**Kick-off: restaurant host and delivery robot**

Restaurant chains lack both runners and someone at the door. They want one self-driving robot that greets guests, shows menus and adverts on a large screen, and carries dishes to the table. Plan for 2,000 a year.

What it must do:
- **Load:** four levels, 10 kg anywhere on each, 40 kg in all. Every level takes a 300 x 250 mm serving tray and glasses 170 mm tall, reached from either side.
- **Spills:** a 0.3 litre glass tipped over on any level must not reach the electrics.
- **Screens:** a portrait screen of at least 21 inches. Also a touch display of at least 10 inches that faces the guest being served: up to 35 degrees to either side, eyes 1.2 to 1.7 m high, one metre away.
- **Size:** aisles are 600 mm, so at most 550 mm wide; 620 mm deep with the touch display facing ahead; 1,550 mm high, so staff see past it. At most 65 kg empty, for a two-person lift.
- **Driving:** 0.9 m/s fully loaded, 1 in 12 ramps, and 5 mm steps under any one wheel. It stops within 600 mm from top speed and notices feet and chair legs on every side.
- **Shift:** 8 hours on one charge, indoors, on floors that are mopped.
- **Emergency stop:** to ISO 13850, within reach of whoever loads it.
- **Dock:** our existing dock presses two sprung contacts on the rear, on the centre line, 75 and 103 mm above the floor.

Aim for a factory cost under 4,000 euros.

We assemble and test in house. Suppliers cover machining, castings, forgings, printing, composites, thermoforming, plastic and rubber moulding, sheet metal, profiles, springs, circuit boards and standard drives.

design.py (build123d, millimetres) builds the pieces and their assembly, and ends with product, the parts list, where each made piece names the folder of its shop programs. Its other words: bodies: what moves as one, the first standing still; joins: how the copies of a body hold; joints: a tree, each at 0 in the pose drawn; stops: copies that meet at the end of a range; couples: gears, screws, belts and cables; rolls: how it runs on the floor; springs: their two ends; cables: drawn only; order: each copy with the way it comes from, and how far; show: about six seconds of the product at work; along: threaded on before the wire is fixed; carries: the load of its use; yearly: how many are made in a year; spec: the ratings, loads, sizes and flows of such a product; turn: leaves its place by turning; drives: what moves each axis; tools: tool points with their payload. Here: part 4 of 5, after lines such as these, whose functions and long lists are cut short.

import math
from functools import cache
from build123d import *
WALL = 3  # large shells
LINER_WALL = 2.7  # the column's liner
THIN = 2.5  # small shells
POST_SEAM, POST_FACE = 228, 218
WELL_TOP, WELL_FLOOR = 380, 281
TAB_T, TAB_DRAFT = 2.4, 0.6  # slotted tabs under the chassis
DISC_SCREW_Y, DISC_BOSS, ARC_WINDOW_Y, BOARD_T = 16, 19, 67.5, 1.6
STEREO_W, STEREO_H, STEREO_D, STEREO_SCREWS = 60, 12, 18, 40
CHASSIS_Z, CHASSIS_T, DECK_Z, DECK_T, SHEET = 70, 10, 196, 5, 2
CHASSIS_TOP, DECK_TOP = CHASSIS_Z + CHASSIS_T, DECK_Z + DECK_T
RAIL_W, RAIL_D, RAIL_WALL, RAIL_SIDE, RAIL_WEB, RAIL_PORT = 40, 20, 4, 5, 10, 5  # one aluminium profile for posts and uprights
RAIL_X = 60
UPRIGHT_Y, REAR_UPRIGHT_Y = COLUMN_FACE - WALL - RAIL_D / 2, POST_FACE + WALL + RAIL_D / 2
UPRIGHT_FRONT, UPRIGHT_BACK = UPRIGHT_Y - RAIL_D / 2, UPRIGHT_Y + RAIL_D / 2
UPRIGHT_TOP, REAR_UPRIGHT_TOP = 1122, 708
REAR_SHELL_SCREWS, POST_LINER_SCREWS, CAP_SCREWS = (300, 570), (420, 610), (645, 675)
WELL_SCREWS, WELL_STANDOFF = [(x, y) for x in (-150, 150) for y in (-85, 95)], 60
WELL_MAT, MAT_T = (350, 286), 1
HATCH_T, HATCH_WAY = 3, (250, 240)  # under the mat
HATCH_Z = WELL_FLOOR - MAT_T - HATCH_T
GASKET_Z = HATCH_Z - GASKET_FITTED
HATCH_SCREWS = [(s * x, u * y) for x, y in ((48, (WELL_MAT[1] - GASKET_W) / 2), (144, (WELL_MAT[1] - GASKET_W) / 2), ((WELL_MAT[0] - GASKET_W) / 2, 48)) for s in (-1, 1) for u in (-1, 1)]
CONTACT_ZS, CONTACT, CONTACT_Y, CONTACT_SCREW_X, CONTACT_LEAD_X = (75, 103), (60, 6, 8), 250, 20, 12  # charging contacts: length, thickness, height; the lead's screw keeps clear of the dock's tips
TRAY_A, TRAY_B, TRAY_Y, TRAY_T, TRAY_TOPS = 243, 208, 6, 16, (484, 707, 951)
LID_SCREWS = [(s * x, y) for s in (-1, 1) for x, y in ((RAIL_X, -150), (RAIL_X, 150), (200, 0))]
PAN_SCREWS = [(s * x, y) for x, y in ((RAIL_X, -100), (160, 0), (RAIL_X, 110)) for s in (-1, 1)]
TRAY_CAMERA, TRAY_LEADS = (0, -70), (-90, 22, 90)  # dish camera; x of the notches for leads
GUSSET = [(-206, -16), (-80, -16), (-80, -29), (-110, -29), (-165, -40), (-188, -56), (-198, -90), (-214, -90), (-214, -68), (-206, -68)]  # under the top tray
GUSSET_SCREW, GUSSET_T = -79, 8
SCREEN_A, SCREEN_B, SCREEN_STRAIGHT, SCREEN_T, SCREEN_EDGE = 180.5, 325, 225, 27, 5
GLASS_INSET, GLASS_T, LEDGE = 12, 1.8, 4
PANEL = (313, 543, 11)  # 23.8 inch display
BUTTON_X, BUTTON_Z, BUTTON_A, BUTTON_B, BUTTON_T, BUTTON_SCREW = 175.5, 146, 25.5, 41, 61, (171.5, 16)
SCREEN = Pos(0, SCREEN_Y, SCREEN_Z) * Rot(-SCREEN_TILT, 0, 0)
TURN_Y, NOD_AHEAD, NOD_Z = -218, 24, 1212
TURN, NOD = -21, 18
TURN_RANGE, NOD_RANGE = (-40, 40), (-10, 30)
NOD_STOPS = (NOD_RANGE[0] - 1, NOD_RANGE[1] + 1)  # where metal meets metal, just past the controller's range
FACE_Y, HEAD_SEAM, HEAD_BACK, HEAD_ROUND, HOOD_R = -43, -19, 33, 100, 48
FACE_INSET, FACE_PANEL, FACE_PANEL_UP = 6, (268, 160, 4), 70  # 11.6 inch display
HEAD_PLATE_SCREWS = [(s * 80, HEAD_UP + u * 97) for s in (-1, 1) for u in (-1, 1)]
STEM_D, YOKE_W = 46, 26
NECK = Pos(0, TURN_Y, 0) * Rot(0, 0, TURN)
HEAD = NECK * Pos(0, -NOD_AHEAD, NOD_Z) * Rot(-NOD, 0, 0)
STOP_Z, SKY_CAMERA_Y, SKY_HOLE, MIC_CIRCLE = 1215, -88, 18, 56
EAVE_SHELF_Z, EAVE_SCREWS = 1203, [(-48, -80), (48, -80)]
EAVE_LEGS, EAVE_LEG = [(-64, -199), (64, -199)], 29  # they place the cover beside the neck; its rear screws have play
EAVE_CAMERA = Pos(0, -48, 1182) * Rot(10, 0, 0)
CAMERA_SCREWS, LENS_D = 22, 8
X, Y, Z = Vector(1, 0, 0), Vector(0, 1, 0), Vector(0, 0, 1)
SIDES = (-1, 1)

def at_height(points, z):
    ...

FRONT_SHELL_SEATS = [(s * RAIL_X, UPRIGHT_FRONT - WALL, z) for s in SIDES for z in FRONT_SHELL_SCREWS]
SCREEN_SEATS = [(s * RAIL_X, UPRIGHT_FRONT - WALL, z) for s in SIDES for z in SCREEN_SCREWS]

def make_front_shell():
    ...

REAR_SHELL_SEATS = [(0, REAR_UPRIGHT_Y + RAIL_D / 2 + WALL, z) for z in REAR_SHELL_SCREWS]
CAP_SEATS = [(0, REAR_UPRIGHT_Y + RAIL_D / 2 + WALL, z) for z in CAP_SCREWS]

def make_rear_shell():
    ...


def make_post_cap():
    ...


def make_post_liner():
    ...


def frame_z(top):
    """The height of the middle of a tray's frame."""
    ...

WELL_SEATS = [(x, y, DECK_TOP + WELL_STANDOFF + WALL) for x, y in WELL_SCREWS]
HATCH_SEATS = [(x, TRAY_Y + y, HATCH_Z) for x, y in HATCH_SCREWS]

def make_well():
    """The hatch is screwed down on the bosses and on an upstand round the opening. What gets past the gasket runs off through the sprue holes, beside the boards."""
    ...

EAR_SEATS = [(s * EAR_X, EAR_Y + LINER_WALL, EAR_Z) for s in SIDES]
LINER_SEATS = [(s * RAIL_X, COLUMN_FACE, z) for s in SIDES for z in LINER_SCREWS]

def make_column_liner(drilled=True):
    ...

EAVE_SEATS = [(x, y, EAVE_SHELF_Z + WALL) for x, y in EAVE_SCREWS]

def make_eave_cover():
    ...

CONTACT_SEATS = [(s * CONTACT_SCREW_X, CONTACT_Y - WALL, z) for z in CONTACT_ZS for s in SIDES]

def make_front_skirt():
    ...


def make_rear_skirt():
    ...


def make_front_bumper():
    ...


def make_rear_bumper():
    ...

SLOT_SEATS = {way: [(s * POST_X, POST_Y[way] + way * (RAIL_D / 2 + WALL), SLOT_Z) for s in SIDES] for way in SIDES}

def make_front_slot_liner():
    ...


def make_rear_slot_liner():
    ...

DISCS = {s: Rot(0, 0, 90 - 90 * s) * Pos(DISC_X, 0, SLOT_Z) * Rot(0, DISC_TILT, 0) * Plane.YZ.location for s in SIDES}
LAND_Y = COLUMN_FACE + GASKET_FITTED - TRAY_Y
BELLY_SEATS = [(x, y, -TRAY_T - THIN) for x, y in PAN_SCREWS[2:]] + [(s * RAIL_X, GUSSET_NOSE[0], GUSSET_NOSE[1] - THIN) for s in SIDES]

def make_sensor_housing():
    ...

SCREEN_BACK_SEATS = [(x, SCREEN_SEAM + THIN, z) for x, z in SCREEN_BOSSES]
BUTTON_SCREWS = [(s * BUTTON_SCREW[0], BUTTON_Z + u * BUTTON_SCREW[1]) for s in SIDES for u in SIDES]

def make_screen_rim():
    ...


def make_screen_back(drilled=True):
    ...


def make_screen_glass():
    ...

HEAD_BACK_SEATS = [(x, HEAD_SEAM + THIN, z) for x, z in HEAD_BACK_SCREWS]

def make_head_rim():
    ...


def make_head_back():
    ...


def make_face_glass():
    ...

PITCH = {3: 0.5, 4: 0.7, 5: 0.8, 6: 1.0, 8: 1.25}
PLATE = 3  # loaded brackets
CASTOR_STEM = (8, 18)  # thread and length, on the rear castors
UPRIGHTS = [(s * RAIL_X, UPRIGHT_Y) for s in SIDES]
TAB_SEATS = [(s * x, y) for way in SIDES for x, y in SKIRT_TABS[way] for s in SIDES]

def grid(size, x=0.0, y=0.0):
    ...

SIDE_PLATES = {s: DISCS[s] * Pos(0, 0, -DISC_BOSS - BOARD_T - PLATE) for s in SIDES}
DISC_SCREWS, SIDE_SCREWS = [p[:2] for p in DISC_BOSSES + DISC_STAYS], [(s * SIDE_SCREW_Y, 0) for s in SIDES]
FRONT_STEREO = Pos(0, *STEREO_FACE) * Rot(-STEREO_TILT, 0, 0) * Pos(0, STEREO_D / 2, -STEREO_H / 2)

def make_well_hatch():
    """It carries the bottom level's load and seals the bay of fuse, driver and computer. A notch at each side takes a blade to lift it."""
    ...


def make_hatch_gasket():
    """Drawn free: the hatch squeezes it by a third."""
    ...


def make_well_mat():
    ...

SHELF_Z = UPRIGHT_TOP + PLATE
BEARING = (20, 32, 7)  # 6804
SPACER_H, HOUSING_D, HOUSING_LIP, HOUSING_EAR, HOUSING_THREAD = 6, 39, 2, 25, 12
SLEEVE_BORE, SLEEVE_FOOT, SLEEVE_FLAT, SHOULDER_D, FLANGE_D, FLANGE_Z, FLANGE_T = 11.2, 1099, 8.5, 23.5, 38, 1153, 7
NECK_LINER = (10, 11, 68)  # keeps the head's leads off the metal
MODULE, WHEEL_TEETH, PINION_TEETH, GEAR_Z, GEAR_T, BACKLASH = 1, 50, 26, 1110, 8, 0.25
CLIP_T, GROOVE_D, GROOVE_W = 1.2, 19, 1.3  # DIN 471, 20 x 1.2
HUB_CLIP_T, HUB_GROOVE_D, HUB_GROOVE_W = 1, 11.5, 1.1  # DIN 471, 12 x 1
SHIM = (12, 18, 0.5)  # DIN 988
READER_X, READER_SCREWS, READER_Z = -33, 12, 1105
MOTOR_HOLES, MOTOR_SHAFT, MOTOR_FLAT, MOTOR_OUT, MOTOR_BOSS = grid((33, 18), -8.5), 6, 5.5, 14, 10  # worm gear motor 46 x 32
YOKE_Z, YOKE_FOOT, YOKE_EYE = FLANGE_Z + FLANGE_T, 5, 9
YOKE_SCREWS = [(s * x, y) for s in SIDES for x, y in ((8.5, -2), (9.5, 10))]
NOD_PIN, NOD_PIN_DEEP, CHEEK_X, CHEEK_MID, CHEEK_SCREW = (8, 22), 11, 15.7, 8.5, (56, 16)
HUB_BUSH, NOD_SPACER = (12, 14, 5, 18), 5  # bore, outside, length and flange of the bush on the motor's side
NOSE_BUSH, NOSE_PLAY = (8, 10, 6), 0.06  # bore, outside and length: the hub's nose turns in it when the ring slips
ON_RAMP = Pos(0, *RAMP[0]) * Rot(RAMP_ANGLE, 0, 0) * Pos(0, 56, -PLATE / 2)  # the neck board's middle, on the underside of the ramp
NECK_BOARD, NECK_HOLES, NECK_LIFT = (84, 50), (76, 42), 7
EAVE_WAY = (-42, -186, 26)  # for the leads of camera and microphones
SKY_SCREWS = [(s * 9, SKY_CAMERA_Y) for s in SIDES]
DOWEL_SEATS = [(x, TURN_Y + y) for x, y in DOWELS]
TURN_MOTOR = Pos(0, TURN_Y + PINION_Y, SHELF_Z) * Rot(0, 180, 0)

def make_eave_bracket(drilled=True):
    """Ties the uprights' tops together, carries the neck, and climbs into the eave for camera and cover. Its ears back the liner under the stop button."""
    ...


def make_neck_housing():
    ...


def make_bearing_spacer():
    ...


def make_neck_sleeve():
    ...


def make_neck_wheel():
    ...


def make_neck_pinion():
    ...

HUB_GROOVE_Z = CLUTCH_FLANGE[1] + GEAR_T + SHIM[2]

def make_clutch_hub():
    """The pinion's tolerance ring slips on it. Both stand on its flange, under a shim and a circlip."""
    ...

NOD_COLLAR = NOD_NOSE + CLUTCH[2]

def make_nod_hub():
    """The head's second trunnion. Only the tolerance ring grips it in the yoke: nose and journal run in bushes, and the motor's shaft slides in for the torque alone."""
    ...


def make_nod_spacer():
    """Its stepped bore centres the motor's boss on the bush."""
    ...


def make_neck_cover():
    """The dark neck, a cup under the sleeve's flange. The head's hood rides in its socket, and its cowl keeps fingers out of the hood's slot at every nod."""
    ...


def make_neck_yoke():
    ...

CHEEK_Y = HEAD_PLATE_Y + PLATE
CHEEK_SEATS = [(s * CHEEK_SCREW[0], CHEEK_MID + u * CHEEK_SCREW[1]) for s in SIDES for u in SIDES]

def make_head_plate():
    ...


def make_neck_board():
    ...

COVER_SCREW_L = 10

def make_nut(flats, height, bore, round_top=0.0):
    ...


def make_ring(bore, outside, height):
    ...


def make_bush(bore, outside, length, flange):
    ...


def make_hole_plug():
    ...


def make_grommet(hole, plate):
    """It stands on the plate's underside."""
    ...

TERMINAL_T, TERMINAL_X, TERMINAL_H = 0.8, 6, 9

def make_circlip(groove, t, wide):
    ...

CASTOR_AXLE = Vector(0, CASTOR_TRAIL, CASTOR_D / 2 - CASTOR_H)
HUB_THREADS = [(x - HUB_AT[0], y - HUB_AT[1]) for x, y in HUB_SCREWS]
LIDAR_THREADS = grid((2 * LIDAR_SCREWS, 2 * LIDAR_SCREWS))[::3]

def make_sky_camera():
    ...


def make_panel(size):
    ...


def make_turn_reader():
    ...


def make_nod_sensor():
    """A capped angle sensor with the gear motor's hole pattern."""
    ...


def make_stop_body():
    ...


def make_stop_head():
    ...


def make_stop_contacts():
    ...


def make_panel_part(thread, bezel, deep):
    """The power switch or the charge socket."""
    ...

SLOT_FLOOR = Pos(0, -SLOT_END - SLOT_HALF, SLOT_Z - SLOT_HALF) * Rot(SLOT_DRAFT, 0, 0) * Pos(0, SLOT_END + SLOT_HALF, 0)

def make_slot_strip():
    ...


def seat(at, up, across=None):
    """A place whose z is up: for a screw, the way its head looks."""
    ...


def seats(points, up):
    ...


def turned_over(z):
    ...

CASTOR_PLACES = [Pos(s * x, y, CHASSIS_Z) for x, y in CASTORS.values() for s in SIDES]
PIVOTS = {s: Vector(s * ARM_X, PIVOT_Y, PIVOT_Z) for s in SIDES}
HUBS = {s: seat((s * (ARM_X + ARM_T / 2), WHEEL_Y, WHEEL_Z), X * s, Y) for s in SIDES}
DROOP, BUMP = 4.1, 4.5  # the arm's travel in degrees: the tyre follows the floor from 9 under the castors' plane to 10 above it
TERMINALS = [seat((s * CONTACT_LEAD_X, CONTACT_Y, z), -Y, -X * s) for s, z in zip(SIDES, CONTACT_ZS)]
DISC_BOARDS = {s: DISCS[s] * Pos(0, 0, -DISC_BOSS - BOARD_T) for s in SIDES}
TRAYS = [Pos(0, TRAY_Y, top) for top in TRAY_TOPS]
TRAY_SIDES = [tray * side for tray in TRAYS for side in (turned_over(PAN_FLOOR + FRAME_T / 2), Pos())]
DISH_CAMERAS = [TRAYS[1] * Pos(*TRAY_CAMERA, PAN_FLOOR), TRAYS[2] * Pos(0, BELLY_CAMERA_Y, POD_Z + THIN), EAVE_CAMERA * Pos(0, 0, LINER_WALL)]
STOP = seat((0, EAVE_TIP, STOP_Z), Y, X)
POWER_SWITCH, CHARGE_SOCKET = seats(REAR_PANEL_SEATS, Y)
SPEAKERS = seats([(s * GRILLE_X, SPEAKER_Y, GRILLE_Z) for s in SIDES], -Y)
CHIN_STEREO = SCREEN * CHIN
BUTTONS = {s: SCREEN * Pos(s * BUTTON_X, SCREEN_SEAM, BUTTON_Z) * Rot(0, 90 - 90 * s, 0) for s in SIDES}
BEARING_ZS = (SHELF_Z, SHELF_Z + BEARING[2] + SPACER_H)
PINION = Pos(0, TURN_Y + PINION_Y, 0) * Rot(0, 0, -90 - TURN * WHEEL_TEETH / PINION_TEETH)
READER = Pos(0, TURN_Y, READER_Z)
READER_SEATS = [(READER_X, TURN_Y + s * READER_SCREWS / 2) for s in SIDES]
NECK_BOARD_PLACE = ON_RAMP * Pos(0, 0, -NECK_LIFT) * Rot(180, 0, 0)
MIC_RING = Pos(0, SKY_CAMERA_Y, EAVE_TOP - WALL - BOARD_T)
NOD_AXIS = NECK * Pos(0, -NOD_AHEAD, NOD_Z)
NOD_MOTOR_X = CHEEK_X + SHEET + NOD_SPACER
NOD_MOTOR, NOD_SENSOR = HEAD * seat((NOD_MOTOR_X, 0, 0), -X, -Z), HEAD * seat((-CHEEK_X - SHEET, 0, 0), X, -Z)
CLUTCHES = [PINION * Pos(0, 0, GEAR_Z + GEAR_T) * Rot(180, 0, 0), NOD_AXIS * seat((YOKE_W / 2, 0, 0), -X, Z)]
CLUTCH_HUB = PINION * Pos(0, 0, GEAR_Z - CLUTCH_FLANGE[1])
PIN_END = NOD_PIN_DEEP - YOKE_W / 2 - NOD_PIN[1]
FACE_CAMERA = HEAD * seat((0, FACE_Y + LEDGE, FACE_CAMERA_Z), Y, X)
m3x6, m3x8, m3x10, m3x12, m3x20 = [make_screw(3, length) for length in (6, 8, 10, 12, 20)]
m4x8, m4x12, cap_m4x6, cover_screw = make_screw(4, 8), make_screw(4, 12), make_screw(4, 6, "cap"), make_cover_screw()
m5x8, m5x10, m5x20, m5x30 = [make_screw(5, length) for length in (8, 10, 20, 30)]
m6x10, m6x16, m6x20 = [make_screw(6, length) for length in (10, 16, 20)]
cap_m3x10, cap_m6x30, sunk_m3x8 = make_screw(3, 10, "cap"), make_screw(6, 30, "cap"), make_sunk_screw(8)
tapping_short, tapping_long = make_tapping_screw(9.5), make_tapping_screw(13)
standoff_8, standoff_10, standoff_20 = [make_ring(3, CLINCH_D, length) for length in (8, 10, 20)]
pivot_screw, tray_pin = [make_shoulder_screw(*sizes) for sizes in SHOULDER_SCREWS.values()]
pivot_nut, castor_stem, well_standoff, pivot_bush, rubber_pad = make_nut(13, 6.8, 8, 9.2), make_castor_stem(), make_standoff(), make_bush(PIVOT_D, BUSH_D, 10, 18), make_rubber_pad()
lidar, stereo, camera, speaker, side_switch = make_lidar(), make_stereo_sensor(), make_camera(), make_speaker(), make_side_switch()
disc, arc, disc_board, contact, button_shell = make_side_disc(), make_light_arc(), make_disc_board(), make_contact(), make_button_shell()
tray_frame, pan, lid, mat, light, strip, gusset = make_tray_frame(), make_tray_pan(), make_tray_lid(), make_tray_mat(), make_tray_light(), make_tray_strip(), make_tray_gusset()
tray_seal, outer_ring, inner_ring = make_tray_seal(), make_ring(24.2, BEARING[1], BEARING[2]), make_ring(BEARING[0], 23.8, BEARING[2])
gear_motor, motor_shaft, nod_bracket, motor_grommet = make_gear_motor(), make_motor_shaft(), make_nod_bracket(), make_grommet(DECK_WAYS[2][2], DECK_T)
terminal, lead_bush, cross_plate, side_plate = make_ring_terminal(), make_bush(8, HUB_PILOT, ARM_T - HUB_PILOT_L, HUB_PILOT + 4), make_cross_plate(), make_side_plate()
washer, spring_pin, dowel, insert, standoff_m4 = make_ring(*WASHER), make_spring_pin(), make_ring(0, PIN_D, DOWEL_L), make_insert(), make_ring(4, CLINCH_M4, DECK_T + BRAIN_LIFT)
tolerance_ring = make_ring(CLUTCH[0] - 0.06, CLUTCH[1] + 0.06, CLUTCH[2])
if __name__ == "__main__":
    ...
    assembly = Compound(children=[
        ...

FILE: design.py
        *[SIDE_PLATES[s] * place * m4x8 for s in SIDES for place in seats(at_height(SIDE_SCREWS, -DECK_T), -Z)],  # Side plate screw
        *[DISCS[s] * disc for s in SIDES],  # Side disc
        *[DISCS[s] * Rot(0, 0, turn) * arc for s in SIDES for turn in (0, 180)],  # Light arc
        *[DISC_BOARDS[s] * disc_board for s in SIDES],  # Disc board
        *[SIDE_PLATES[s] * place * tapping_long for s in SIDES for place in seats(at_height(DISC_SCREWS, 0), -Z)],  # Disc screw
        Pos() * make_front_slot_liner(),  # Front slot liner-1
        Pos() * make_rear_slot_liner(),  # Rear slot liner-1
        *[place * cover_screw for way in SIDES for place in seats(SLOT_SEATS[way], Y * way)],  # Slot liner screw
        SLOT_FLOOR * make_slot_strip(),  # Slot light-1
        Pos() * make_front_skirt(),  # Front skirt-1
        Pos() * make_rear_skirt(),  # Rear skirt-1
        Pos() * make_front_bumper(),  # Front bumper-1
        Pos() * make_rear_bumper(),  # Rear bumper-1
        *[place * cover_screw for place in seats(at_height(TAB_SEATS, CHASSIS_Z - TAB_T - 0.2), -Z)],  # Skirt screw
        *[Pos(0, CONTACT_Y, z) * Rot(0, 90 - 90 * s, 0) * contact for s, z in zip(SIDES, CONTACT_ZS)],  # Charging contact
        *[place * m3x8 for place in seats(CONTACT_SEATS, -Y)],  # Contact screw
        *[place * terminal for place in TERMINALS],  # Ring terminal
        *[place * Pos(0, 0, TERMINAL_T) * m3x6 for place in TERMINALS],  # Terminal screw
        *[Pos(x, y, DECK_TOP) * well_standoff for x, y in WELL_SCREWS],  # Well standoff
        Pos() * make_well(),  # Well-1
        *[place * cover_screw for place in seats(at_height(WELL_SCREWS, DECK_Z), -Z) + seats(WELL_SEATS, Z)],  # Well screw
        *[Pos(p) * insert for p in HATCH_SEATS],  # Hatch insert
        Pos(0, TRAY_Y, GASKET_Z) * make_hatch_gasket(),  # Hatch gasket-1
        Pos(0, TRAY_Y, HATCH_Z) * make_well_hatch(),  # Well hatch-1
        *[Pos(x, y, z + HATCH_T) * sunk_m3x8 for x, y, z in HATCH_SEATS],  # Hatch screw
        Pos(0, TRAY_Y, WELL_FLOOR - MAT_T) * make_well_mat(),  # Well mat-1
        Pos() * make_post_liner(),  # Post liner-1
        *[seat((0, POST_FACE, z), -Y) * cover_screw for z in POST_LINER_SCREWS],  # Post liner screw
        Pos() * make_column_liner(),  # Column liner-1
        *[place * cover_screw for place in seats(LINER_SEATS + EAR_SEATS, Y)],  # Column liner screw
        STOP * make_stop_body(),  # Stop body-1
        STOP * make_stop_head(),  # Stop head-1
        STOP * Pos(0, 0, -LINER_WALL - 4) * make_ring(16, 20, 4),  # Stop nut-1
        STOP * make_stop_contacts(),  # Stop contacts-1
        *[tray * tray_frame for tray in TRAYS],  # Tray frame
        *[tray * pan for tray in TRAYS],  # Tray pan
        *[tray * lid for tray in TRAYS],  # Tray lid
        *[tray * mat for tray in TRAYS],  # Tray mat
        *[seat((0, TRAY_Y + LAND_Y, frame_z(top)), -Y, X) * tray_seal for top in TRAY_TOPS],  # Tray seal
        *[place * light for place in TRAY_SIDES],  # Tray light
        *[place * strip for place in TRAY_SIDES],  # Tray strip
        *[tray * Pos(x, y, -MAT_T) * sunk_m3x8 for tray in TRAYS for x, y in LID_SCREWS],  # Lid screw
        *[tray * place * sunk_m3x8 for tray in TRAYS[:2] for place in seats(at_height(PAN_SCREWS, -TRAY_T), -Z)],  # Pan screw
        TRAYS[0] * seat((*TRAY_CAMERA, -TRAY_T), -Z) * make_hole_plug(),  # Hole plug-1
        *[TRAYS[2] * Pos(s * RAIL_X, 0, 0) * gusset for s in SIDES],  # Tray gusset
        *[TRAYS[2] * place * m3x20 for place in seats(at_height(PAN_SCREWS[:2], GUSSET[2][1]), -Z)],  # Gusset screw
        TRAYS[2] * make_sensor_housing(),  # Sensor housing-1
        *[TRAYS[2] * place * m3x10 for place in seats(BELLY_SEATS, -Z)],  # Sensor housing screw
        *[place * camera for place in DISH_CAMERAS],  # Dish camera
        *[DISH_CAMERAS[0] * seat((s * CAMERA_SCREWS / 2, 0, -THIN), -Z) * sunk_m3x8 for s in SIDES],  # Tray camera screw

        *[place * seat((s * CAMERA_SCREWS / 2, 0, -wall), -Z) * m3x8 for place, wall in zip(DISH_CAMERAS[1:], (THIN, LINER_WALL)) for s in SIDES],  # Camera screw
        *[seat((s * RAIL_X, UPRIGHT_FRONT, z), -Y) * m5x30 for z in [*map(frame_z, TRAY_TOPS), TRAY_TOPS[2] + GUSSET_SCREW] for s in SIDES],  # Tray screw
        *[seat((0, REAR_UPRIGHT_Y + RAIL_D / 2, frame_z(top)), Y) * tray_pin for top in TRAY_TOPS[:2]],  # Tray pin
        Pos() * make_front_shell(),  # Front shell-1
        *[place * cover_screw for place in seats(FRONT_SHELL_SEATS, -Y)],  # Front shell screw
        *[place * speaker for place in SPEAKERS],  # Loudspeaker
        Pos() * make_rear_shell(),  # Rear shell-1
        Pos() * make_post_cap(),  # Post cap-1
        *[place * cover_screw for place in seats(REAR_SHELL_SEATS + CAP_SEATS, Y)],  # Rear shell screw
        POWER_SWITCH * make_panel_part(16, 19, 24),  # Power switch-1
        POWER_SWITCH * Pos(0, 0, -WALL - 3) * make_nut(19, 3, 16),  # Switch nut-1
        CHARGE_SOCKET * make_panel_part(12, 15, 18),  # Charge socket-1
        CHARGE_SOCKET * Pos(0, 0, -WALL - 3) * make_nut(15, 3, 12),  # Socket nut-1
        SCREEN * make_screen_back(),  # Screen back-1
        *[place * cover_screw for place in seats(SCREEN_SEATS, -Y)],  # Screen foot screw
        SCREEN * make_screen_rim(),  # Screen rim-1
        *[SCREEN * place * tapping_short for place in seats(SCREEN_BACK_SEATS, Y)],  # Screen rim screw
        SCREEN * make_screen_glass(),  # Screen glass-1
        SCREEN * Pos(0, GLASS_T, 0) * make_panel(PANEL),  # Screen panel-1
        *[BUTTONS[s] * Rot(turn, 0, 0) * button_shell for turn in (0, 180) for s in SIDES],  # Button shell
        *[SCREEN * seat((x, y, z), way) * tapping_long for y, way in ((LEDGE, Y), (SCREEN_T - THIN, -Y)) for x, z in BUTTON_SCREWS],  # Button screw
        *[BUTTONS[s] * seat((BUTTON_A, 0, 0), X) * side_switch for s in SIDES],  # Side switch
        Pos() * make_eave_bracket(),  # Eave bracket-1
        Pos(*EAVE_WAY[:2], UPRIGHT_TOP) * make_grommet(EAVE_WAY[2], PLATE),  # Eave grommet-1
        *[Pos(x, y, SHELF_Z) * m6x16 for x, y in UPRIGHTS],  # Eave bracket screw
        Pos(0, TURN_Y, SHELF_Z) * make_neck_housing(),  # Neck housing-1
        *[Pos(x, y, UPRIGHT_TOP) * dowel for x, y in DOWEL_SEATS],  # Neck dowel
        *[seat((s * HOUSING_EAR, TURN_Y, UPRIGHT_TOP), -Z) * m4x12 for s in SIDES],  # Neck housing screw
        *[Pos(0, TURN_Y, z) * outer_ring for z in BEARING_ZS],  # Bearing outer ring
        *[Pos(0, TURN_Y, z) * inner_ring for z in BEARING_ZS],  # Bearing inner ring
        Pos(0, TURN_Y, SHELF_Z + BEARING[2]) * make_bearing_spacer(),  # Bearing spacer-1
        NECK * make_neck_sleeve(),  # Neck sleeve-1
        NECK * Pos(0, 0, GEAR_Z) * make_neck_wheel(),  # Neck wheel-1
        NECK * Pos(0, 0, GEAR_Z - CLIP_T) * make_circlip(GROOVE_D, CLIP_T, 2.6),  # Circlip-1
        NECK * Pos(0, 0, READER_Z - 4.5) * make_ring(BEARING[0] + 0.1, 30, 5),  # Encoder ring-1
        READER * make_turn_reader(),  # Encoder reader-1
        *[place * standoff_20 for place in seats(at_height(READER_SEATS, SHELF_Z), -Z)],  # Reader standoff
        *[place * m3x8 for place in seats(at_height(READER_SEATS, READER_Z - 4), -Z)],  # Reader screw
        TURN_MOTOR * gear_motor,  # Turn motor-1
        PINION * Pos(0, 0, SHELF_Z) * Rot(180, 0, 0) * motor_shaft,  # Turn motor shaft-1
        *[TURN_MOTOR * Pos(x, y, PLATE) * m3x8 for x, y in MOTOR_HOLES],  # Turn motor screw
        PINION * Pos(0, 0, GEAR_Z) * make_neck_pinion(),  # Neck pinion-1
        NECK_BOARD_PLACE * make_neck_board(),  # Neck board-1
        *[ON_RAMP * seat((x, y, PLATE), -Z) * standoff_10 for x, y in grid(NECK_HOLES)],  # Neck standoff
        *[NECK_BOARD_PLACE * Pos(x, y, BOARD_T) * m3x6 for x, y in grid(NECK_HOLES)],  # Neck board screw
        Pos(0, SKY_CAMERA_Y, EAVE_SHELF_Z) * make_sky_camera(),  # Mapping camera-1
        *[place * m3x8 for place in seats(at_height(SKY_SCREWS, EAVE_SHELF_Z - PLATE), -Z)],  # Mapping camera screw
        Pos() * make_eave_cover(),  # Eave cover-1
        *[Pos(p) * cover_screw for p in EAVE_SEATS],  # Eave cover screw
        *[place * tapping_long for place in seats(at_height(EAVE_LEGS, UPRIGHT_TOP), -Z)],  # Eave leg screw
        MIC_RING * make_ring(MIC_CIRCLE - 16, MIC_CIRCLE + 10, BOARD_T),  # Microphone ring-1
        NECK * make_neck_cover(),  # Neck cover-1
        NECK * make_neck_yoke(),  # Neck yoke-1
        *[NECK * Pos(x, y, YOKE_Z + YOKE_FOOT) * cap_m3x10 for x, y in YOKE_SCREWS],  # Yoke screw
        NECK * Pos(0, 0, SLEEVE_FOOT - 1) * make_ring(*NECK_LINER),  # Neck liner-1
        NOD_AXIS * seat((PIN_END, 0, 0), X) * make_ring(0, *NOD_PIN),  # Nod pin-1
        NOD_AXIS * seat((PIN_END, 0, 0), -X) * make_ring(0, 6, 3),  # Nod magnet-1
        NOD_AXIS * seat((-YOKE_W / 2, 0, 0), -X) * washer,  # Nod washer-1
        NOD_AXIS * seat((NOD_MOTOR_X, 0, 0), -X, Z) * motor_shaft,  # Nod motor shaft-1
        NOD_AXIS * seat((YOKE_W / 2 - NOD_COLLAR, 0, 0), X, Z) * make_nod_hub(),  # Nod hub-1
        NOD_AXIS * seat((YOKE_W / 2 - NOD_COLLAR, 0, 0), X) * make_ring(*NOSE_BUSH),  # Nose bush-1
        CLUTCH_HUB * make_clutch_hub(),  # Clutch hub-1
        CLUTCH_HUB * Pos(0, 0, HUB_GROOVE_Z - SHIM[2]) * make_ring(SHIM[0] + 0.1, *SHIM[1:]),  # Pinion shim-1
        CLUTCH_HUB * Pos(0, 0, HUB_GROOVE_Z + HUB_GROOVE_W - HUB_CLIP_T) * make_circlip(HUB_GROOVE_D, HUB_CLIP_T, 2.1),  # Pinion circlip-1
        CLUTCHES[0] * tolerance_ring,  # Turn clutch ring-1
        CLUTCHES[1] * tolerance_ring,  # Nod clutch ring-1
        *[HEAD * side * nod_bracket for side in (turned_over(CHEEK_MID), Pos())],  # Nod bracket
        HEAD * seat((-CHEEK_X, 0, 0), X) * make_bush(NOD_PIN[0], NOD_PIN[0] + 2, 5.5, 15),  # Nod bush-1
        HEAD * seat((CHEEK_X, 0, 0), -X) * make_bush(*HUB_BUSH),  # Hub bush-1
        NOD_MOTOR * make_nod_spacer(),  # Nod spacer-1
        NOD_MOTOR * gear_motor,  # Nod motor-1
        NOD_SENSOR * make_nod_sensor(),  # Nod sensor-1
        *[NOD_MOTOR * Pos(x, y, NOD_SPACER + SHEET) * m3x12 for x, y in MOTOR_HOLES],  # Nod drive screw
        *[NOD_SENSOR * Pos(x, y, SHEET) * m3x6 for x, y in MOTOR_HOLES[::3]],  # Nod sensor screw
        HEAD * seat((0, CHEEK_Y, 0), -Y, X) * make_head_plate(),  # Head plate-1
        *[HEAD * seat((x, CHEEK_Y + SHEET, z), Y) * m3x6 for x, z in CHEEK_SEATS],  # Nod bracket screw
        *[HEAD * seat((x, CHEEK_Y, z), Y) * tapping_short for x, z in HEAD_PLATE_SCREWS],  # Head plate screw
        HEAD * make_head_rim(),  # Head rim-1
        HEAD * make_face_glass(),  # Face glass-1
        HEAD * Pos(0, FACE_Y + GLASS_T, FACE_PANEL_UP) * make_panel(FACE_PANEL),  # Face panel-1
        FACE_CAMERA * camera,  # Face camera-1
        HEAD * make_head_back(),  # Head back-1
        *[HEAD * place * tapping_long for place in seats(HEAD_BACK_SEATS, Y)],  # Head back screw
    ])


# ======== The product


def copies(name, count, first=1):
    return [f"{name}-{k}" for k in range(first, first + count)]


def numbers(vector):
    return [round(v, 4) + 0.0 for v in vector]


def on(place, x=0.0, y=0.0, z=0.0):
    return (place * Pos(x, y, z)).position


def facing(place, way):
    return on(place, *way) - place.position


def made(material, finish, *names):
    return {name: {"folder": name.lower().replace(" ", "_"), "material": material, "finish": finish} for name in names}


def bought(kind, *names, **words):
    return {name: {"bought": kind, **words} for name in names}


def thread(d, z0, z1, points=((0, 0),), male=False, pitch=None):
    return [{"male": male, "d": d, "pitch": pitch or PITCH[d], "from": [x, y, z0], "to": [x, y, z1]} for x, y in points]


def hinge(name, base, moves, at, axis, **words):
    return {"name": name, "type": "hinge", "on": base, "moves": moves, "at": numbers(at), "axis": numbers(axis), **words}


def put(names, way=Z, travel=40):
    return {"put": [names] if isinstance(names, str) else names, "from": numbers(way), "travel": travel}


def put_by(names, *moves):
    return {"put": names, "path": [numbers(move) for move in moves]}


def group(name, first, *steps):
    return {"group": name, "steps": [{"put": [first]}, *steps]}


WHITE, DARK, BLACK, CYAN = "#f4f4f2 plastic", "#3a3a3c plastic", "black plastic", "#30e8f0 plastic"
CASTOR = "swivel castor with double ball race, rubber wheel 50 x 20, 70 high, 40 kg, with plate or threaded stem"
HUB_MOTOR = "hub servo motor 5.5 inch, 24 V, 5 N m, 180 rpm, with Hall sensors and 4096-count encoder"
TURN_DRIVE, NOD_DRIVE = "DC motor with worm gearbox 46 x 32, 12 V, 30 rpm, 0.5 N m", "DC motor with worm gearbox 46 x 32, 12 V, 6 rpm, 1.5 N m"
STOP_BUTTON = "low-profile emergency stop switch 16 mm, 28 mm head, twist release, 2 NC"
SWITCH, SOCKET = "latching push switch 16 mm, 36 V 5 A", "DC panel socket 12 mm, 30 V 5 A"
PIECES = {
    **made("ABS", WHITE, "Front shell", "Rear shell", "Front skirt", "Rear skirt", "Rear slot liner", "Side disc", "Screen rim", "Screen back", "Button shell", "Head rim"),
    **made("ABS", DARK, "Post cap", "Post liner", "Well", "Column liner", "Eave cover", "Front slot liner", "Tray pan", "Tray lid", "Sensor housing", "Head back", "Neck cover"),
    **made("PC", CYAN, "Light arc", "Tray light"),
    **made("rubber NBR", "#8c8c8c rubber", "Front bumper", "Rear bumper"),
    **made("silicone", "#303032 rubber", "Tray mat", "Well mat"),
    **made("foam", "black foam", "Hatch gasket", "Tray seal"),
    **made("mild steel S235", "black paint", "Chassis", "Deck", "Side plate"),
    **made("steel DC01", "black paint", "Well hatch"),
    **made("mild steel S235", "zinc steel", "Column foot", "Eave bracket", "Clevis", "Nod spacer"),
    **made("steel DC01", "zinc steel", "Cross plate", "Battery box", "Front lidar bracket", "Rear lidar bracket", "Nod bracket", "Head plate"),
    **made("aluminium 6063-T6", "aluminium", "Post", "Upright", "Rear upright"),
    **made("aluminium 6061-T6", "aluminium", "Tray frame", "Tray gusset", "Neck housing", "Neck sleeve", "Bearing spacer", "Neck yoke"),
    **made("aluminium A380", "aluminium", "Swing arm"),
    **made("spring steel", "spring steel", "Spring"),
    **made("brass C360", "nickel", "Charging contact"),
    **made("acetal (POM)", "white plastic", "Spring seat", "Neck wheel"),
    **made("brass C360", "brass", "Neck pinion"),
    **made("stainless steel 303", "steel", "Clutch hub", "Nod hub"),
    **made("FR4", "green", "Power board", "Neck board", "Disc board", "Light board"),
    **bought(CASTOR, "Castor plate", material="zinc steel", finish="zinc steel", grams=86),
    **bought(CASTOR, "Castor stem", material="zinc steel", finish="zinc steel", grams=43, threads=thread(CASTOR_STEM[0], 0, CASTOR_STEM[1], male=True)),
    **bought(CASTOR, "Castor fork", material="zinc steel", finish="zinc steel", grams=93),
    **bought(CASTOR, "Castor wheel", material="rubber", finish="black rubber", grams=33),
    **bought(HUB_MOTOR, "Hub stator", material="steel", finish="steel", grams=1100, threads=thread(6, 0, 11.5, HUB_THREADS)),
    **bought(HUB_MOTOR, "Hub rotor", material="aluminium", finish="black paint", grams=750),
    **bought(HUB_MOTOR, "Tyre", material="rubber", finish="black rubber", grams=350),
    **bought(TURN_DRIVE, "Turn motor", material="zinc alloy", finish="zinc alloy", grams=147, threads=thread(3, 0, -6, MOTOR_HOLES)),
    **bought(TURN_DRIVE, "Turn motor shaft", material="steel", finish="steel", grams=8.6),
    **bought(NOD_DRIVE, "Nod motor", material="zinc alloy", finish="zinc alloy", grams=147, threads=thread(3, 0, -6, MOTOR_HOLES)),
    **bought(NOD_DRIVE, "Nod motor shaft", material="steel", finish="steel", grams=8.6),
    **bought("lithium-ion battery 25.9 V 28 Ah, with protection board, thermistor and gauge", "Battery", material="ABS", finish="#2456a8 plastic", grams=3470),
    **bought("angled two-pole plug 60 V 30 A, keyed, latching, splash-proof", "Battery plug", material="pa66", finish=BLACK, grams=12),
    **bought("angled four-pole signal plug, keyed, latching, splash-proof", "Gauge plug", material="pa66", finish=BLACK, grams=3),
    **bought("dual hub servo driver 24 V, 2 x 15 A, CAN, with stop input and dynamic brake", "Servo driver", material="aluminium", finish="black paint", grams=450),
    **bought("fanless navigation computer 12 V 15 W, with inertial unit and radio", "Navigation computer", material="aluminium", finish="aluminium", grams=480),
    **bought("display computer module 12 V 8 W, two display outputs, audio amplifier, eight USB ports, serial port with 5 V levels and GPIO", "Display computer", material="FR4", finish="green", grams=110),
    **bought("lidar 360 degrees, 25 m, 5 V 2 W", "Lidar", material="PC", finish=BLACK, grams=170, threads=thread(3, 0, 7, LIDAR_THREADS)),
    **bought("stereo depth sensor 5 V 1.5 W, USB", "Stereo sensor", material="aluminium", finish="black paint", grams=30, threads=thread(3, 0, 7, [(s * STEREO_SCREWS / 2, 0) for s in SIDES])),
    **bought("camera module 5 V 0.5 W, USB", "Dish camera", "Face camera", material="PC", finish=BLACK, grams=6, threads=thread(3, 0, 6.5, [(s * CAMERA_SCREWS / 2, 0) for s in SIDES])),
    **bought("wide-angle mapping camera 5 V 1 W, USB", "Mapping camera", material="aluminium", finish="black paint", grams=25, threads=thread(3, 0, 7, [(x, 0) for x, _ in SKY_SCREWS])),
    **bought("six-microphone ring array 5 V 0.5 W, USB", "Microphone ring", material="FR4", finish=BLACK, grams=8),
    **bought("LCD panel 23.8 inch, 1920 x 1080, 12 V 15 W", "Screen panel", material="glass", finish="black", grams=2300),
    **bought("touch LCD panel 11.6 inch, 1920 x 1080, 12 V 4 W", "Face panel", material="glass", finish="black", grams=230),
    **bought("toughened cover glass 1.8 mm, for the 23.8 inch panel", "Screen glass", material="glass", finish="#0c0c10 paint", grams=910),
    **bought("toughened cover glass 1.8 mm, for the 11.6 inch panel", "Face glass", material="glass", finish="#0c0c10 paint", grams=300),
    **bought("side-bending LED strip 12 V 4 W, blue", "Slot light", material="polyurethane", finish="#1858ff plastic", grams=28),
    **bought("LED strip 12 V 1.5 W", "Tray strip", material="polyimide", finish="white plastic", grams=4),
    **bought("small loudspeaker 28 x 5, 8 ohm 2 W", "Loudspeaker", material="steel", finish=BLACK, grams=6),
    **bought("piezo push switch 25 mm, ring-lit, 12 V", "Side switch", material="aluminium", finish="white paint", grams=19),
    **bought("magnetic encoder ring 20 x 30 x 5", "Encoder ring", material="ferrite", finish="black", grams=8),
    **bought("magnetic encoder read head 5 V", "Encoder reader", material="PA6", finish=BLACK, grams=4),
    **bought("magnetic angle sensor 5 V, 12 bit", "Nod sensor", material="PA6", finish=BLACK, grams=14, threads=thread(3, 0, -6, MOTOR_HOLES[::3])),
    **bought(STOP_BUTTON, "Stop body", material="pa6", finish="yellow plastic", grams=5, threads=thread(16, -9.5, -0.5, male=True, pitch=1)),
    **bought(STOP_BUTTON, "Stop head", material="pa6", finish="red plastic", grams=6),
    **bought(STOP_BUTTON, "Stop nut", material="pa6", finish="grey plastic", grams=1.5, threads=thread(16, 0, 4, pitch=1)),
    **bought(STOP_BUTTON, "Stop contacts", material="pa6", finish="grey plastic", grams=5),
    **bought(SWITCH, "Power switch", material="stainless steel", finish="steel", grams=14, threads=thread(16, -14, 0, male=True, pitch=1)),
    **bought(SWITCH, "Switch nut", material="brass", finish="nickel", grams=3, threads=thread(16, 0, 3, pitch=1)),
    **bought(SOCKET, "Charge socket", material="brass", finish="nickel", grams=8, threads=thread(12, -10, 0, male=True, pitch=1)),
    **bought(SOCKET, "Socket nut", material="brass", finish="nickel", grams=2, threads=thread(12, 0, 3, pitch=1)),
    **bought("flanged plain bush 10 x 12 x 10, flange 18, plastic", "Pivot bush", material="filled pa6 with solid lubricant", finish="dark grey plastic", grams=0.7),
    **bought("flanged plain bush 8 x 10 x 5.5, flange 15, plastic", "Nod bush", material="filled pa6 with solid lubricant", finish="dark grey plastic", grams=0.4),
    **bought("flanged plain bush 12 x 14 x 5, flange 18, plastic", "Hub bush", material="filled pa6 with solid lubricant", finish="dark grey plastic", grams=0.4),
    **bought("plain sleeve bush 8 x 10 x 6, plastic", "Nose bush", material="filled pa6 with solid lubricant", finish="dark grey plastic", grams=0.25),
    **bought("slotted spring pin ISO 8752 3 x 10, heavy duty", "Rail pin", material="spring steel", finish="blackened spring steel", grams=0.33, flexible=True),
    **bought("ISO 7380-2 flanged button head screw M4 x 10", "Slot liner screw", "Skirt screw", "Well screw", "Post liner screw", "Column liner screw", "Front shell screw", "Rear shell screw", "Screen foot screw", "Eave cover screw",
             material="steel", finish="zinc steel", grams=1.5, threads=thread(4, 0, -COVER_SCREW_L, male=True)),
    **bought("ISO 7379 shoulder screw, shoulder 10 x 40, thread M8", "Pivot screw", material="alloy steel 12.9", finish="blackened steel", grams=39, threads=thread(8, -40, -53, male=True)),
    **bought("ISO 7379 shoulder screw, shoulder 6 x 30, thread M5", "Tray pin", material="alloy steel 12.9", finish="blackened steel", grams=10, threads=thread(5, -30, -39.5, male=True)),
    **bought("external circlip for a 20 shaft, DIN 471, 1.2 thick", "Circlip", material="spring steel", finish="blackened spring steel", grams=1.3),
    **bought("external circlip for a 12 shaft, DIN 471, 1 thick", "Pinion circlip", material="spring steel", finish="blackened spring steel", grams=0.5),
    **bought("shim ring 12 x 18 x 0.5, steel, DIN 988", "Pinion shim", material="steel strip, cold rolled", finish="steel", grams=0.55),
    **bought("brass spacer, hexagon 7 x 60, tapped M4 at both ends", "Well standoff", material="brass", finish="brass", grams=20, threads=thread(4, 0, 10) + thread(4, WELL_STANDOFF, WELL_STANDOFF - 10)),
    **bought("hole plug 8 mm, flat head 11, panel 0.8 to 2.5", "Hole plug", material="pa66", finish=BLACK, grams=0.3),
    **{name: {"bought": f"rubber grommet for a {hole} hole in {plate} plate", "material": "rubber", "finish": "black rubber", "grams": grams}
       for name, hole, plate, grams in (("Chassis grommet", 34, 10, 6), ("Front grommet", 34, 8, 5), ("Rear grommet", 26, 5, 3), ("Motor grommet", 26, 5, 3), ("Eave grommet", 26, 3, 2.5))},
    **bought("slit push-in cable bush 8 x 18 x 16, flange 22", "Lead bush", material="rubber", finish="black rubber", grams=4),
    **bought("nylon tube 10 x 11, 68 long", "Neck liner", material="PA6", finish="white plastic", grams=1.3),
    **bought("tolerance ring 12 x 13.5 x 8, torque limiter, slips at 1 N m", "Turn clutch ring", material="stainless spring steel", finish="steel", grams=0.5),
    **bought("tolerance ring 12 x 13.5 x 8, torque limiter, slips at 2 N m", "Nod clutch ring", material="stainless spring steel", finish="steel", grams=0.6),
    **bought("crimp ring terminal for M3, barrel bent up", "Ring terminal", material="copper", finish="tin", grams=0.7),
    **bought("self-adhesive foam pad 100 x 150 x 5", "Foam pad", material="foam", finish="black foam", grams=8),
    **bought("BEARING 6804", "Bearing outer ring", "Bearing inner ring"),
    **bought("FOOT 10x3", "Droop pad"),
    **bought("MAGNET 6x3", "Nod magnet"),
    **bought("ISO2338 8x22", "Nod pin"),
    **bought("ISO2338 3x8", "Neck dowel"),
    **bought("ISO7040 M8", "Pivot nut", "Castor nut"),
    **bought("ISO7089 M8", "Pivot washer", "Nod washer"),
    **bought("INSERT M3x6", "Hatch insert"),
    **bought("STANDOFF M4x10", "Case standoff"),
    **bought("STANDOFF M3x8", "Computer standoff"),
    **bought("STANDOFF M3x10", "Power standoff", "Neck standoff"),
    **bought("STANDOFF M3x20", "Reader standoff"),
    **bought("ISO4762 M3x10", "Yoke screw"),
    **bought("ISO4762 M4x6", "Wing stud"),
    **bought("ISO4762 M6x30", "Hub screw"),
    **bought("ISO10642 M3x8", "Lid screw", "Pan screw", "Tray camera screw", "Hatch screw"),
    **bought("TAPPING 2.9x9.5", "Screen rim screw", "Head plate screw"),
    **bought("TAPPING 2.9x13", "Disc screw", "Button screw", "Head back screw", "Eave leg screw"),
    **bought("ISO7380 M3x6", "Power board screw", "Computer screw", "Neck board screw", "Nod sensor screw", "Nod bracket screw", "Terminal screw"),
    **bought("ISO7380 M3x8", "Lidar screw", "Stereo screw", "Contact screw", "Camera screw", "Reader screw", "Turn motor screw", "Mapping camera screw"),
    **bought("ISO7380 M3x10", "Sensor housing screw"),
    **bought("ISO7380 M3x12", "Nod drive screw"),
    **bought("ISO7380 M3x20", "Gusset screw"),
    **bought("ISO7380 M4x8", "Battery box screw", "Lidar bracket screw", "Case screw", "Cross plate screw", "Side plate screw"),
    **bought("ISO7380 M4x12", "Neck housing screw"),
    **bought("ISO7380 M5x8", "Cheek screw", "Foot screw"),
    **bought("ISO7380 M5x10", "Clevis screw"),
    **bought("ISO7380 M5x20", "Seat screw"),
    **bought("ISO7380 M5x30", "Tray screw"),
    **bought("ISO7380 M6x10", "Castor screw"),
    **bought("ISO7380 M6x16", "Eave bracket screw"),
    **bought("ISO7380 M6x20", "Post screw", "Deck screw", "Upright screw"),
}

DRIVE_SIDES = [(1, -1, "left"), (2, 1, "right")]  # copy number, side, name
CORNERS = list(enumerate(("front left", "front right", "rear left", "rear right"), 1))
BODIES = {
    "frame": [],
    **{f"{name} arm": [f"Swing arm-{k}", f"Pivot bush-{k}", f"Pivot bush-{k + 2}", f"Lead bush-{k}", f"Hub stator-{k}", *copies("Hub screw", 4, 4 * k - 3), f"Castor stem-{k}", f"Castor nut-{k}"] for k, _, name in DRIVE_SIDES},
    **{f"{name} hub": [f"Hub rotor-{k}", f"Tyre-{k}"] for k, _, name in DRIVE_SIDES},
    **{f"{name} fork": [f"Castor fork-{k}"] for k, name in CORNERS},
    **{f"{name} roller": [f"Castor wheel-{k}"] for k, name in CORNERS},
    "neck": ["Neck sleeve-1", *copies("Bearing inner ring", 2), "Neck wheel-1", "Circlip-1", "Encoder ring-1", "Neck cover-1", "Neck yoke-1", *copies("Yoke screw", 4), "Neck liner-1", "Nod pin-1", "Nod magnet-1", "Nod washer-1", "Nod motor shaft-1", "Nod hub-1", "Nose bush-1", "Nod clutch ring-1"],
    "pinion": ["Turn motor shaft-1", "Clutch hub-1", "Turn clutch ring-1", "Neck pinion-1", "Pinion shim-1", "Pinion circlip-1"],
    "head": [*copies("Nod bracket", 2), "Nod bush-1", "Hub bush-1", "Nod spacer-1", "Nod motor-1", "Nod sensor-1", *copies("Nod drive screw", 4), *copies("Nod sensor screw", 2), "Head plate-1", *copies("Nod bracket screw", 4), *copies("Head plate screw", 4),
             "Head rim-1", "Face glass-1", "Face panel-1", "Face camera-1", "Head back-1", *copies("Head back screw", 4)],
    "stop button": ["Stop head-1"],
}

JOINTS = [
    *[hinge(f"{name} suspension", "frame", f"{name} arm", PIVOTS[s], -X, range=[-DROOP, BUMP]) for _, s, name in DRIVE_SIDES],
    *[hinge(f"{name} wheel", f"{name} arm", f"{name} hub", HUBS[s].position, X) for _, s, name in DRIVE_SIDES],
    *[hinge(f"{name} swivel", base, f"{name} fork", CASTOR_PLACES[k - 1].position, Z) for (k, name), base in zip(CORNERS, ("frame", "frame", "left arm", "right arm"))],
    *[hinge(f"{name} castor", f"{name} fork", f"{name} roller", on(CASTOR_PLACES[k - 1], *CASTOR_AXLE), X) for k, name in CORNERS],
    hinge("turn", "frame", "neck", (0, TURN_Y, SHELF_Z), Z, range=[end - TURN for end in TURN_RANGE]),
    hinge("turn pinion", "frame", "pinion", on(PINION, z=GEAR_Z), Z),
    hinge("nod", "neck", "head", HEAD.position, facing(HEAD, -X), range=[end - NOD for end in NOD_STOPS]),
    {"name": "stop", "type": "slide", "on": "frame", "moves": "stop button", "at": numbers(STOP.position), "axis": numbers(-Y), "range": [0, 4], "holds_by": ["Stop head-1", "Stop body-1"]},
]

DECK_GROMMETS = ["Front grommet-1", "Rear grommet-1", *copies("Motor grommet", 2)]
PINNED_RAILS = [*copies("Post", 4), *copies("Upright", 2), "Rear upright-1"]
JOINS = [
    *[[f"Pivot bush-{k + more}", f"Swing arm-{k}", "press"] for k in (1, 2) for more in (0, 2)],
    *[[f"Lead bush-{k}", f"Swing arm-{k}", "press"] for k in (1, 2)],
    *[[standoff, sheet, "press"] for name, count, sheet in (("Power standoff", 8, "Deck-1"), ("Case standoff", 4, "Deck-1"), ("Neck standoff", 4, "Eave bracket-1"), ("Reader standoff", 2, "Eave bracket-1")) for standoff in copies(name, count)],
    *[[standoff, f"Cross plate-{k}", "press"] for k in (1, 2) for standoff in copies("Computer standoff", 4, 4 * k - 3)],
    *[[f"Rail pin-{k}", rail, "press"] for k, rail in enumerate(PINNED_RAILS, 1)],
    *[[pin, "Neck housing-1", "press"] for pin in copies("Neck dowel", 2)],
    *[[insert, "Well-1", "press"] for insert in copies("Hatch insert", len(HATCH_SCREWS))],
    # The outer rings sit line to line in retaining compound, and shoulders, spacer and circlip hold the bearings along the axis
    *[[ring, "Neck housing-1", "press"] for ring in copies("Bearing outer ring", 2)],
    # The sleeve slides into the inner rings wet with the same compound, so no press force goes through the balls
    *[[ring, "Neck sleeve-1", "glue"] for ring in copies("Bearing inner ring", 2)],
    *[[ring, other, "press"] for ring, others in (("Turn clutch ring-1", ("Clutch hub-1", "Neck pinion-1")), ("Nod clutch ring-1", ("Nod hub-1", "Neck yoke-1"))) for other in others],
    ["Clutch hub-1", "Turn motor shaft-1", "glue"], ["Foam pad-1", "Battery box-2", "glue"], ["Hatch gasket-1", "Well-1", "glue"],
    ["Nod pin-1", "Neck yoke-1", "press"], ["Nose bush-1", "Neck yoke-1", "press"], ["Nod bush-1", "Nod bracket-1", "press"], ["Hub bush-1", "Nod bracket-2", "press"],
    ["Circlip-1", "Neck sleeve-1", "snap"], ["Pinion circlip-1", "Clutch hub-1", "snap"], ["Hole plug-1", "Tray pan-1", "snap"],
    *[[grommet, "Deck-1", "snap"] for grommet in DECK_GROMMETS], ["Eave grommet-1", "Eave bracket-1", "snap"], ["Chassis grommet-1", "Chassis-1", "snap"],
    ["Battery plug-1", "Battery-1", "snap"], ["Gauge plug-1", "Battery-1", "snap"],
    *[[rubber, "Chassis-1", "glue"] for rubber in copies("Droop pad", 2)],
    *[[f"Light arc-{k}", f"Side disc-{(k + 1) // 2}", "glue"] for k in range(1, 5)],
    *[[f"Tray light-{k}", f"Tray pan-{(k + 1) // 2}", "glue"] for k in range(1, 7)],
    *[[f"Tray seal-{k}", f"Tray pan-{k}", "glue"] for k in (1, 2, 3)],
    # Each strip is bonded to its diffuser by its lit face, with clear tape
    *[[f"Tray strip-{k}", f"Tray light-{k}", "glue"] for k in range(1, 7)],
    *[[f"Loudspeaker-{k}", "Front shell-1", "glue"] for k in (1, 2)],
    *[[f"Side switch-{k}", f"Button shell-{k + 2}", "glue"] for k in (1, 2)],

    *[[f"{a}-1", f"{b}-1", "glue"] for a, b in (("Front bumper", "Front skirt"), ("Rear bumper", "Rear skirt"), ("Slot light", "Front slot liner"), ("Screen glass", "Screen rim"), ("Screen panel", "Screen glass"), ("Face glass", "Head rim"),
                                                ("Face panel", "Face glass"), ("Face camera", "Head rim"), ("Microphone ring", "Eave cover"), ("Encoder ring", "Neck sleeve"), ("Nod magnet", "Nod pin"), ("Neck liner", "Neck sleeve"), ("Neck cover", "Neck sleeve"))],
    *[[f"Tray mat-{k}", f"Tray lid-{k}", "rests"] for k in (1, 2, 3)], ["Well mat-1", "Well hatch-1", "rests"],
]


def drive_steps(k, s, name):
    hub = [f"Hub stator-{k}", f"Hub rotor-{k}", f"Tyre-{k}"]
    return [group(f"{name} drive", f"Swing arm-{k}", put(f"Pivot bush-{k}", -X, 15), put(f"Pivot bush-{k + 2}", X, 15), put(hub, X * s, 30), put(copies("Hub screw", 4, 4 * k - 3), -X * s), put(f"Lead bush-{k}", -X * s, 20)),
            put(f"@{name} drive", Z, 210), put(f"Pivot screw-{k}", X * s, 70), put(f"Pivot washer-{k}", -X * s, 16), put(f"Pivot nut-{k}", -X * s, 14)]


def disc_steps(k, s, name):
    out = facing(DISCS[s], Z)
    return [group(f"{name} disc", f"Side disc-{k}", put(copies("Light arc", 2, 2 * k - 1), out, 20), put(f"Disc board-{k}", -out, 30), put(f"Side plate-{k}", -out, 30), put(copies("Disc screw", 6, 6 * k - 5), -out, 20)),
            put(f"@{name} disc", out, 30), put(copies("Side plate screw", 2, 2 * k - 1), -out, 20)]


def rail_steps(first, count):
    return [step for k, rail in list(enumerate(PINNED_RAILS, 1))[first - 1:first - 1 + count] for step in (group(f"rail {k}", rail, put(f"Rail pin-{k}", -Z, 15)), put(f"@rail {k}"))]


def plate_steps(k, name, board):
    return group(name, f"Cross plate-{k}", put(copies("Computer standoff", 4, 4 * k - 3), Y, 15), put(board, -Y, 20), put(copies("Computer screw", 4, 4 * k - 3), -Y, 15))


def tray_steps(k, *under):
    """under: what is fitted to the pan before the lid closes it."""
    lights = [step for n, way in ((2 * k - 1, -X), (2 * k, X)) for step in (put(f"Tray light-{n}", Z, 20), put(f"Tray strip-{n}", -way, 6))]
    return group(f"tray {k}", f"Tray pan-{k}", *lights, put(f"Tray frame-{k}", Z, 20), *under, put(f"Tray lid-{k}", Z, 20), put(copies("Lid screw", 6, 6 * k - 5), Z, 15), put(f"Tray seal-{k}", -Y, 15))


SCREEN_BACKWARD, HEAD_BACKWARD, HEAD_RIGHT, UNDER_RAMP, UNDER_EAVE = facing(SCREEN, Y), facing(HEAD, Y), facing(HEAD, X), facing(ON_RAMP, -Z), facing(EAVE_CAMERA, -Z)
# Screws that bear on a moulding or go into its inserts are set dry, since thread locker cracks ABS: M4 to 0.5 N m, M3 to 0.2 N m
ORDER = [
    # The chassis with its running gear
    {"put": ["Chassis-1"]}, put("Chassis grommet-1", Z, 20),
    put(copies("Clevis", 2)), put(copies("Clevis screw", 4), Z, 45), put(copies("Droop pad", 2), Z, 10),
    *[step for side in DRIVE_SIDES for step in drive_steps(*side)],
    *[put([top, f"Castor fork-{k}", f"Castor wheel-{k}"], -Z) for k, top in enumerate(copies("Castor plate", 2) + copies("Castor stem", 2), 1)], put(copies("Castor screw", 8), -Z, 15), put(copies("Castor nut", 2), Z, 40),
    *rail_steps(1, 4), put(copies("Post screw", 4), -Z, 30),
    group("battery lid", "Battery box-2", put("Foam pad-1", -Z, 50)), put("@battery lid", Z, 120), put(copies("Battery box screw", 4, 5), Z, 15),
    group("front sensors", "Front lidar bracket-1", put(["Lidar-1", "Stereo sensor-1"]), put(copies("Lidar screw", 2), -Z, 15), put(copies("Stereo screw", 2), facing(FRONT_STEREO, -Z), 15)),
    group("rear sensor", "Rear lidar bracket-1", put("Lidar-2"), put(copies("Lidar screw", 2, 3), -Z, 15)),
    put("@front sensors", Z, 130), put("@rear sensor", Z, 130), put(copies("Lidar bracket screw", 4), Z, 15), put(copies("Spring", 2), Z, 80),
    # The deck with column frame and electronics. It preloads the springs as it comes down, while the chassis stands on its wheels
    plate_steps(1, "computer", "Display computer-1"), plate_steps(2, "lights", "Light board-1"),
    group("deck", "Deck-1", put(copies("Power standoff", 8) + copies("Case standoff", 4), -Z, 15), *rail_steps(5, 3), put(copies("Upright screw", 3), -Z, 25),
          put("Column foot-1", Z, 950), put(copies("Foot screw", 4), Z, 15), put(copies("Cheek screw", 2), -X, 15), put(copies("Cheek screw", 2, 3), X, 15),
          put(DECK_GROMMETS, Z, 20), put(["Servo driver-1", "Power board-1"], Z, 60), put(copies("Case screw", 4) + copies("Power board screw", 8) + copies("Wing stud", 4), Z, 15),
          put(copies("Well standoff", 4)), put(copies("Well screw", 4), -Z, 15), put("@computer", -Y, 30), put("@lights", -Y, 30), put(copies("Cross plate screw", 8), -Y, 15),
          *[step for side in DRIVE_SIDES for step in disc_steps(*side)], put(copies("Spring seat", 2), -Z), put(copies("Seat screw", 2), -Z)),
    put("@deck", Z, 130), put(copies("Deck screw", 4), Z, 25), put("Navigation computer-1", Z, 60), put(copies("Case screw", 4, 5), Z, 15),
    # Slot liners and skirts
    group("front slot", "Front slot liner-1", put("Slot light-1", Z, 10)), put("@front slot", -Y, 240), put("Rear slot liner-1", Y, 220), put(copies("Slot liner screw", 2), -Y, 70), put(copies("Slot liner screw", 2, 3), Y, 70),
    group("front skirt", "Front skirt-1", put("Front bumper-1", Y, 280)), put("@front skirt", -Y, 300),
    group("rear skirt", "Rear skirt-1", put("Rear bumper-1", -Y, 260), put(copies("Charging contact", 2), Y, 15), put(copies("Contact screw", 4), -Y, 15),
          put(copies("Ring terminal", 2), -Y, 15), put(copies("Terminal screw", 2), -Y, 15)), put("@rear skirt", Y, 280),
    put(copies("Skirt screw", len(TAB_SEATS)), -Z, 60),
    group("well", "Well-1", put(copies("Hatch insert", len(HATCH_SCREWS)), Z, 15), put("Hatch gasket-1", Z, 120)), put("@well", Z, 900), put(copies("Well screw", 4, 5), Z, 30), put("Post liner-1", -Y, 30), put(copies("Post liner screw", 2), -Y, 15),
    # The neck drive
    group("neck bearing", "Neck housing-1", put(["Bearing outer ring-2", "Bearing inner ring-2"], -Z, 30), put("Bearing spacer-1", -Z, 25), put(["Bearing outer ring-1", "Bearing inner ring-1"], -Z, 15), put(copies("Neck dowel", 2), -Z, 15)),
    group("pinion", "Neck pinion-1", put("Turn clutch ring-1", Z, 12)), group("clutch", "Clutch hub-1", put("@pinion", Z, 15), put("Pinion shim-1", Z, 10), put("Pinion circlip-1", Z, 10)),
    group("neck drive", "Eave bracket-1", put("Eave grommet-1", Z, 15), put(copies("Reader standoff", 2), Z, 25), put(copies("Neck standoff", 4), -UNDER_RAMP, 15), put("@neck bearing", Z, 40), put(copies("Neck housing screw", 2), -Z, 20),
          put(["Turn motor-1", "Turn motor shaft-1"], Z, 30), put(copies("Turn motor screw", 4), -Z, 15), put("@clutch", -Z, 15),
          put("Mapping camera-1", Z, 20), put(copies("Mapping camera screw", 2), -Z, 15), put("Neck board-1", UNDER_RAMP, 20), put(copies("Neck board screw", 4), UNDER_RAMP, 15)),
    put("@neck drive", Z, 40), put(copies("Eave bracket screw", 2), Z, 25),
    group("eave", "Eave cover-1", put("Microphone ring-1", -Z, 20)), put("@eave", Z, 200), put(copies("Eave leg screw", 2), -Z, 20), put(copies("Eave cover screw", 2), Z, 45),
    # The head is built on the bench, on its sleeve; the liner centres the yoke there
    group("yoke", "Neck yoke-1", put("Nose bush-1", HEAD_RIGHT, 20), put("Nod clutch ring-1", HEAD_RIGHT, 12), put("Nod hub-1", HEAD_RIGHT, 20), put("Nod pin-1", -HEAD_RIGHT, 15), put("Nod magnet-1", -HEAD_RIGHT, 10)),
    group("nod sensor", "Nod bracket-1", put("Nod bush-1", HEAD_RIGHT, 10), put("Nod sensor-1", -HEAD_RIGHT, 10), put(copies("Nod sensor screw", 2), HEAD_RIGHT, 10)),
    group("nod drive", "Nod bracket-2", put("Hub bush-1", -HEAD_RIGHT, 10), put("Nod spacer-1", HEAD_RIGHT, 10), put(["Nod motor-1", "Nod motor shaft-1"], HEAD_RIGHT, 20), put(copies("Nod drive screw", 4), -HEAD_RIGHT, 15)),
    group("face", "Head rim-1", put("Face glass-1", -HEAD_BACKWARD, 15), put(["Face panel-1", "Face camera-1"], HEAD_BACKWARD, 30), put("Head plate-1", HEAD_BACKWARD, 20), put(copies("Head plate screw", 4), HEAD_BACKWARD, 15)),
    group("head", "Neck sleeve-1", put("Neck liner-1", Z, 75), put("@yoke", Z, 40), put(copies("Yoke screw", 4), Z, 40), put("Nod washer-1", -HEAD_RIGHT, 20), put("@nod drive", HEAD_RIGHT, 20), put("@nod sensor", -HEAD_RIGHT, 20),
          put("@face", -HEAD_BACKWARD), put(copies("Nod bracket screw", 4), HEAD_BACKWARD, 60), put("Head back-1", facing(NECK, Y), 120), put(copies("Head back screw", 4), HEAD_BACKWARD, 45), put("Neck cover-1", -Z, 100)),
    put("@head", Z, 120), put("Neck wheel-1", -Z, 30), put("Circlip-1", -Z, 15), put("Encoder ring-1", -Z, 15), put("Encoder reader-1", -Z, 15), put(copies("Reader screw", 2), -Z, 15),
    group("column liner", "Column liner-1", put(["Stop body-1", "Stop head-1"], Y, 20), put("Stop nut-1", -Y, 15), put("Stop contacts-1", -Y, 15), put("Dish camera-3", -UNDER_EAVE, 6), put(copies("Camera screw", 2, 3), UNDER_EAVE, 15)),
    put("@column liner", Y, 220), put(copies("Column liner screw", len(LINER_SEATS + EAR_SEATS)), Y, 50),
    # The trays
    tray_steps(1, put(copies("Pan screw", 6), -Z, 15), put("Hole plug-1", -Z, 15)),
    tray_steps(2, put(copies("Pan screw", 6, 7), -Z, 15), put("Dish camera-1", Z, 15), put(copies("Tray camera screw", 2), -Z, 15)),
    group("tray sensors", "Sensor housing-1", put(["Stereo sensor-3", "Stereo sensor-4", "Dish camera-2"]), put(copies("Stereo screw", 4, 5) + copies("Camera screw", 2), -Z, 15)),
    tray_steps(3, put(copies("Tray gusset", 2), -Z, 20), put(copies("Gusset screw", 2), -Z, 25), put("@tray sensors", -Z, 90), put(copies("Sensor housing screw", len(BELLY_SEATS)), -Z, 30)),
    *[put_by([f"@tray {k}"], Y * 3.5, X * 450) for k in (1, 2)], put("@tray 3", Y, 200), put(copies("Tray screw", 8), -Y), put(copies("Tray pin", 2), Y, 50), put(copies("Tray mat", 3), Z, 15),
    put_by(["Well hatch-1"], Z * 110, X * 450), put(copies("Hatch screw", len(HATCH_SCREWS)), Z, 15), put_by(["Well mat-1"], Z * 110, X * 450),
    # Shells and the large screen
    group("front", "Front shell-1", put(copies("Loudspeaker", 2), Y, 15)), put("@front", -Y, 300), put(copies("Front shell screw", 4), -Y, 50),
    group("rear", "Rear shell-1", put(["Power switch-1", "Charge socket-1"], Y), put(["Switch nut-1", "Socket nut-1"], -Y, 30)), put("Post cap-1", Y), put("@rear", Y, 280), put(copies("Rear shell screw", 4), Y, 30),
    group("screen back", "Screen back-1", put("Stereo sensor-2", -SCREEN_BACKWARD, 20), put(copies("Stereo screw", 2, 3), facing(CHIN_STEREO, -Z), 25), put(copies("Button shell", 2, 3), SCREEN_BACKWARD, 25),
          put(copies("Button screw", 4, 5), -SCREEN_BACKWARD, 25), put(copies("Side switch", 2), -SCREEN_BACKWARD, 25)),
    put("@screen back", -SCREEN_BACKWARD, 60), put(copies("Screen foot screw", 4), -Y, 60),
    group("screen front", "Screen rim-1", put("Screen glass-1", -SCREEN_BACKWARD, 15), put("Screen panel-1", SCREEN_BACKWARD, 20), put(copies("Button shell", 2), -SCREEN_BACKWARD, 25), put(copies("Button screw", 4), SCREEN_BACKWARD, 25)),
    put("@screen front", -SCREEN_BACKWARD, 30), put(copies("Screen rim screw", 8), SCREEN_BACKWARD, 22),
    # The battery goes in last, from below, and is plugged once it is screwed fast. It is unplugged first when it is changed
    put("Battery-1", -Z, 130), put("Battery box-1", -Z, 60), put(copies("Battery box screw", 4), -Z, 15), put(["Battery plug-1", "Gauge plug-1"], Y, 15),
]
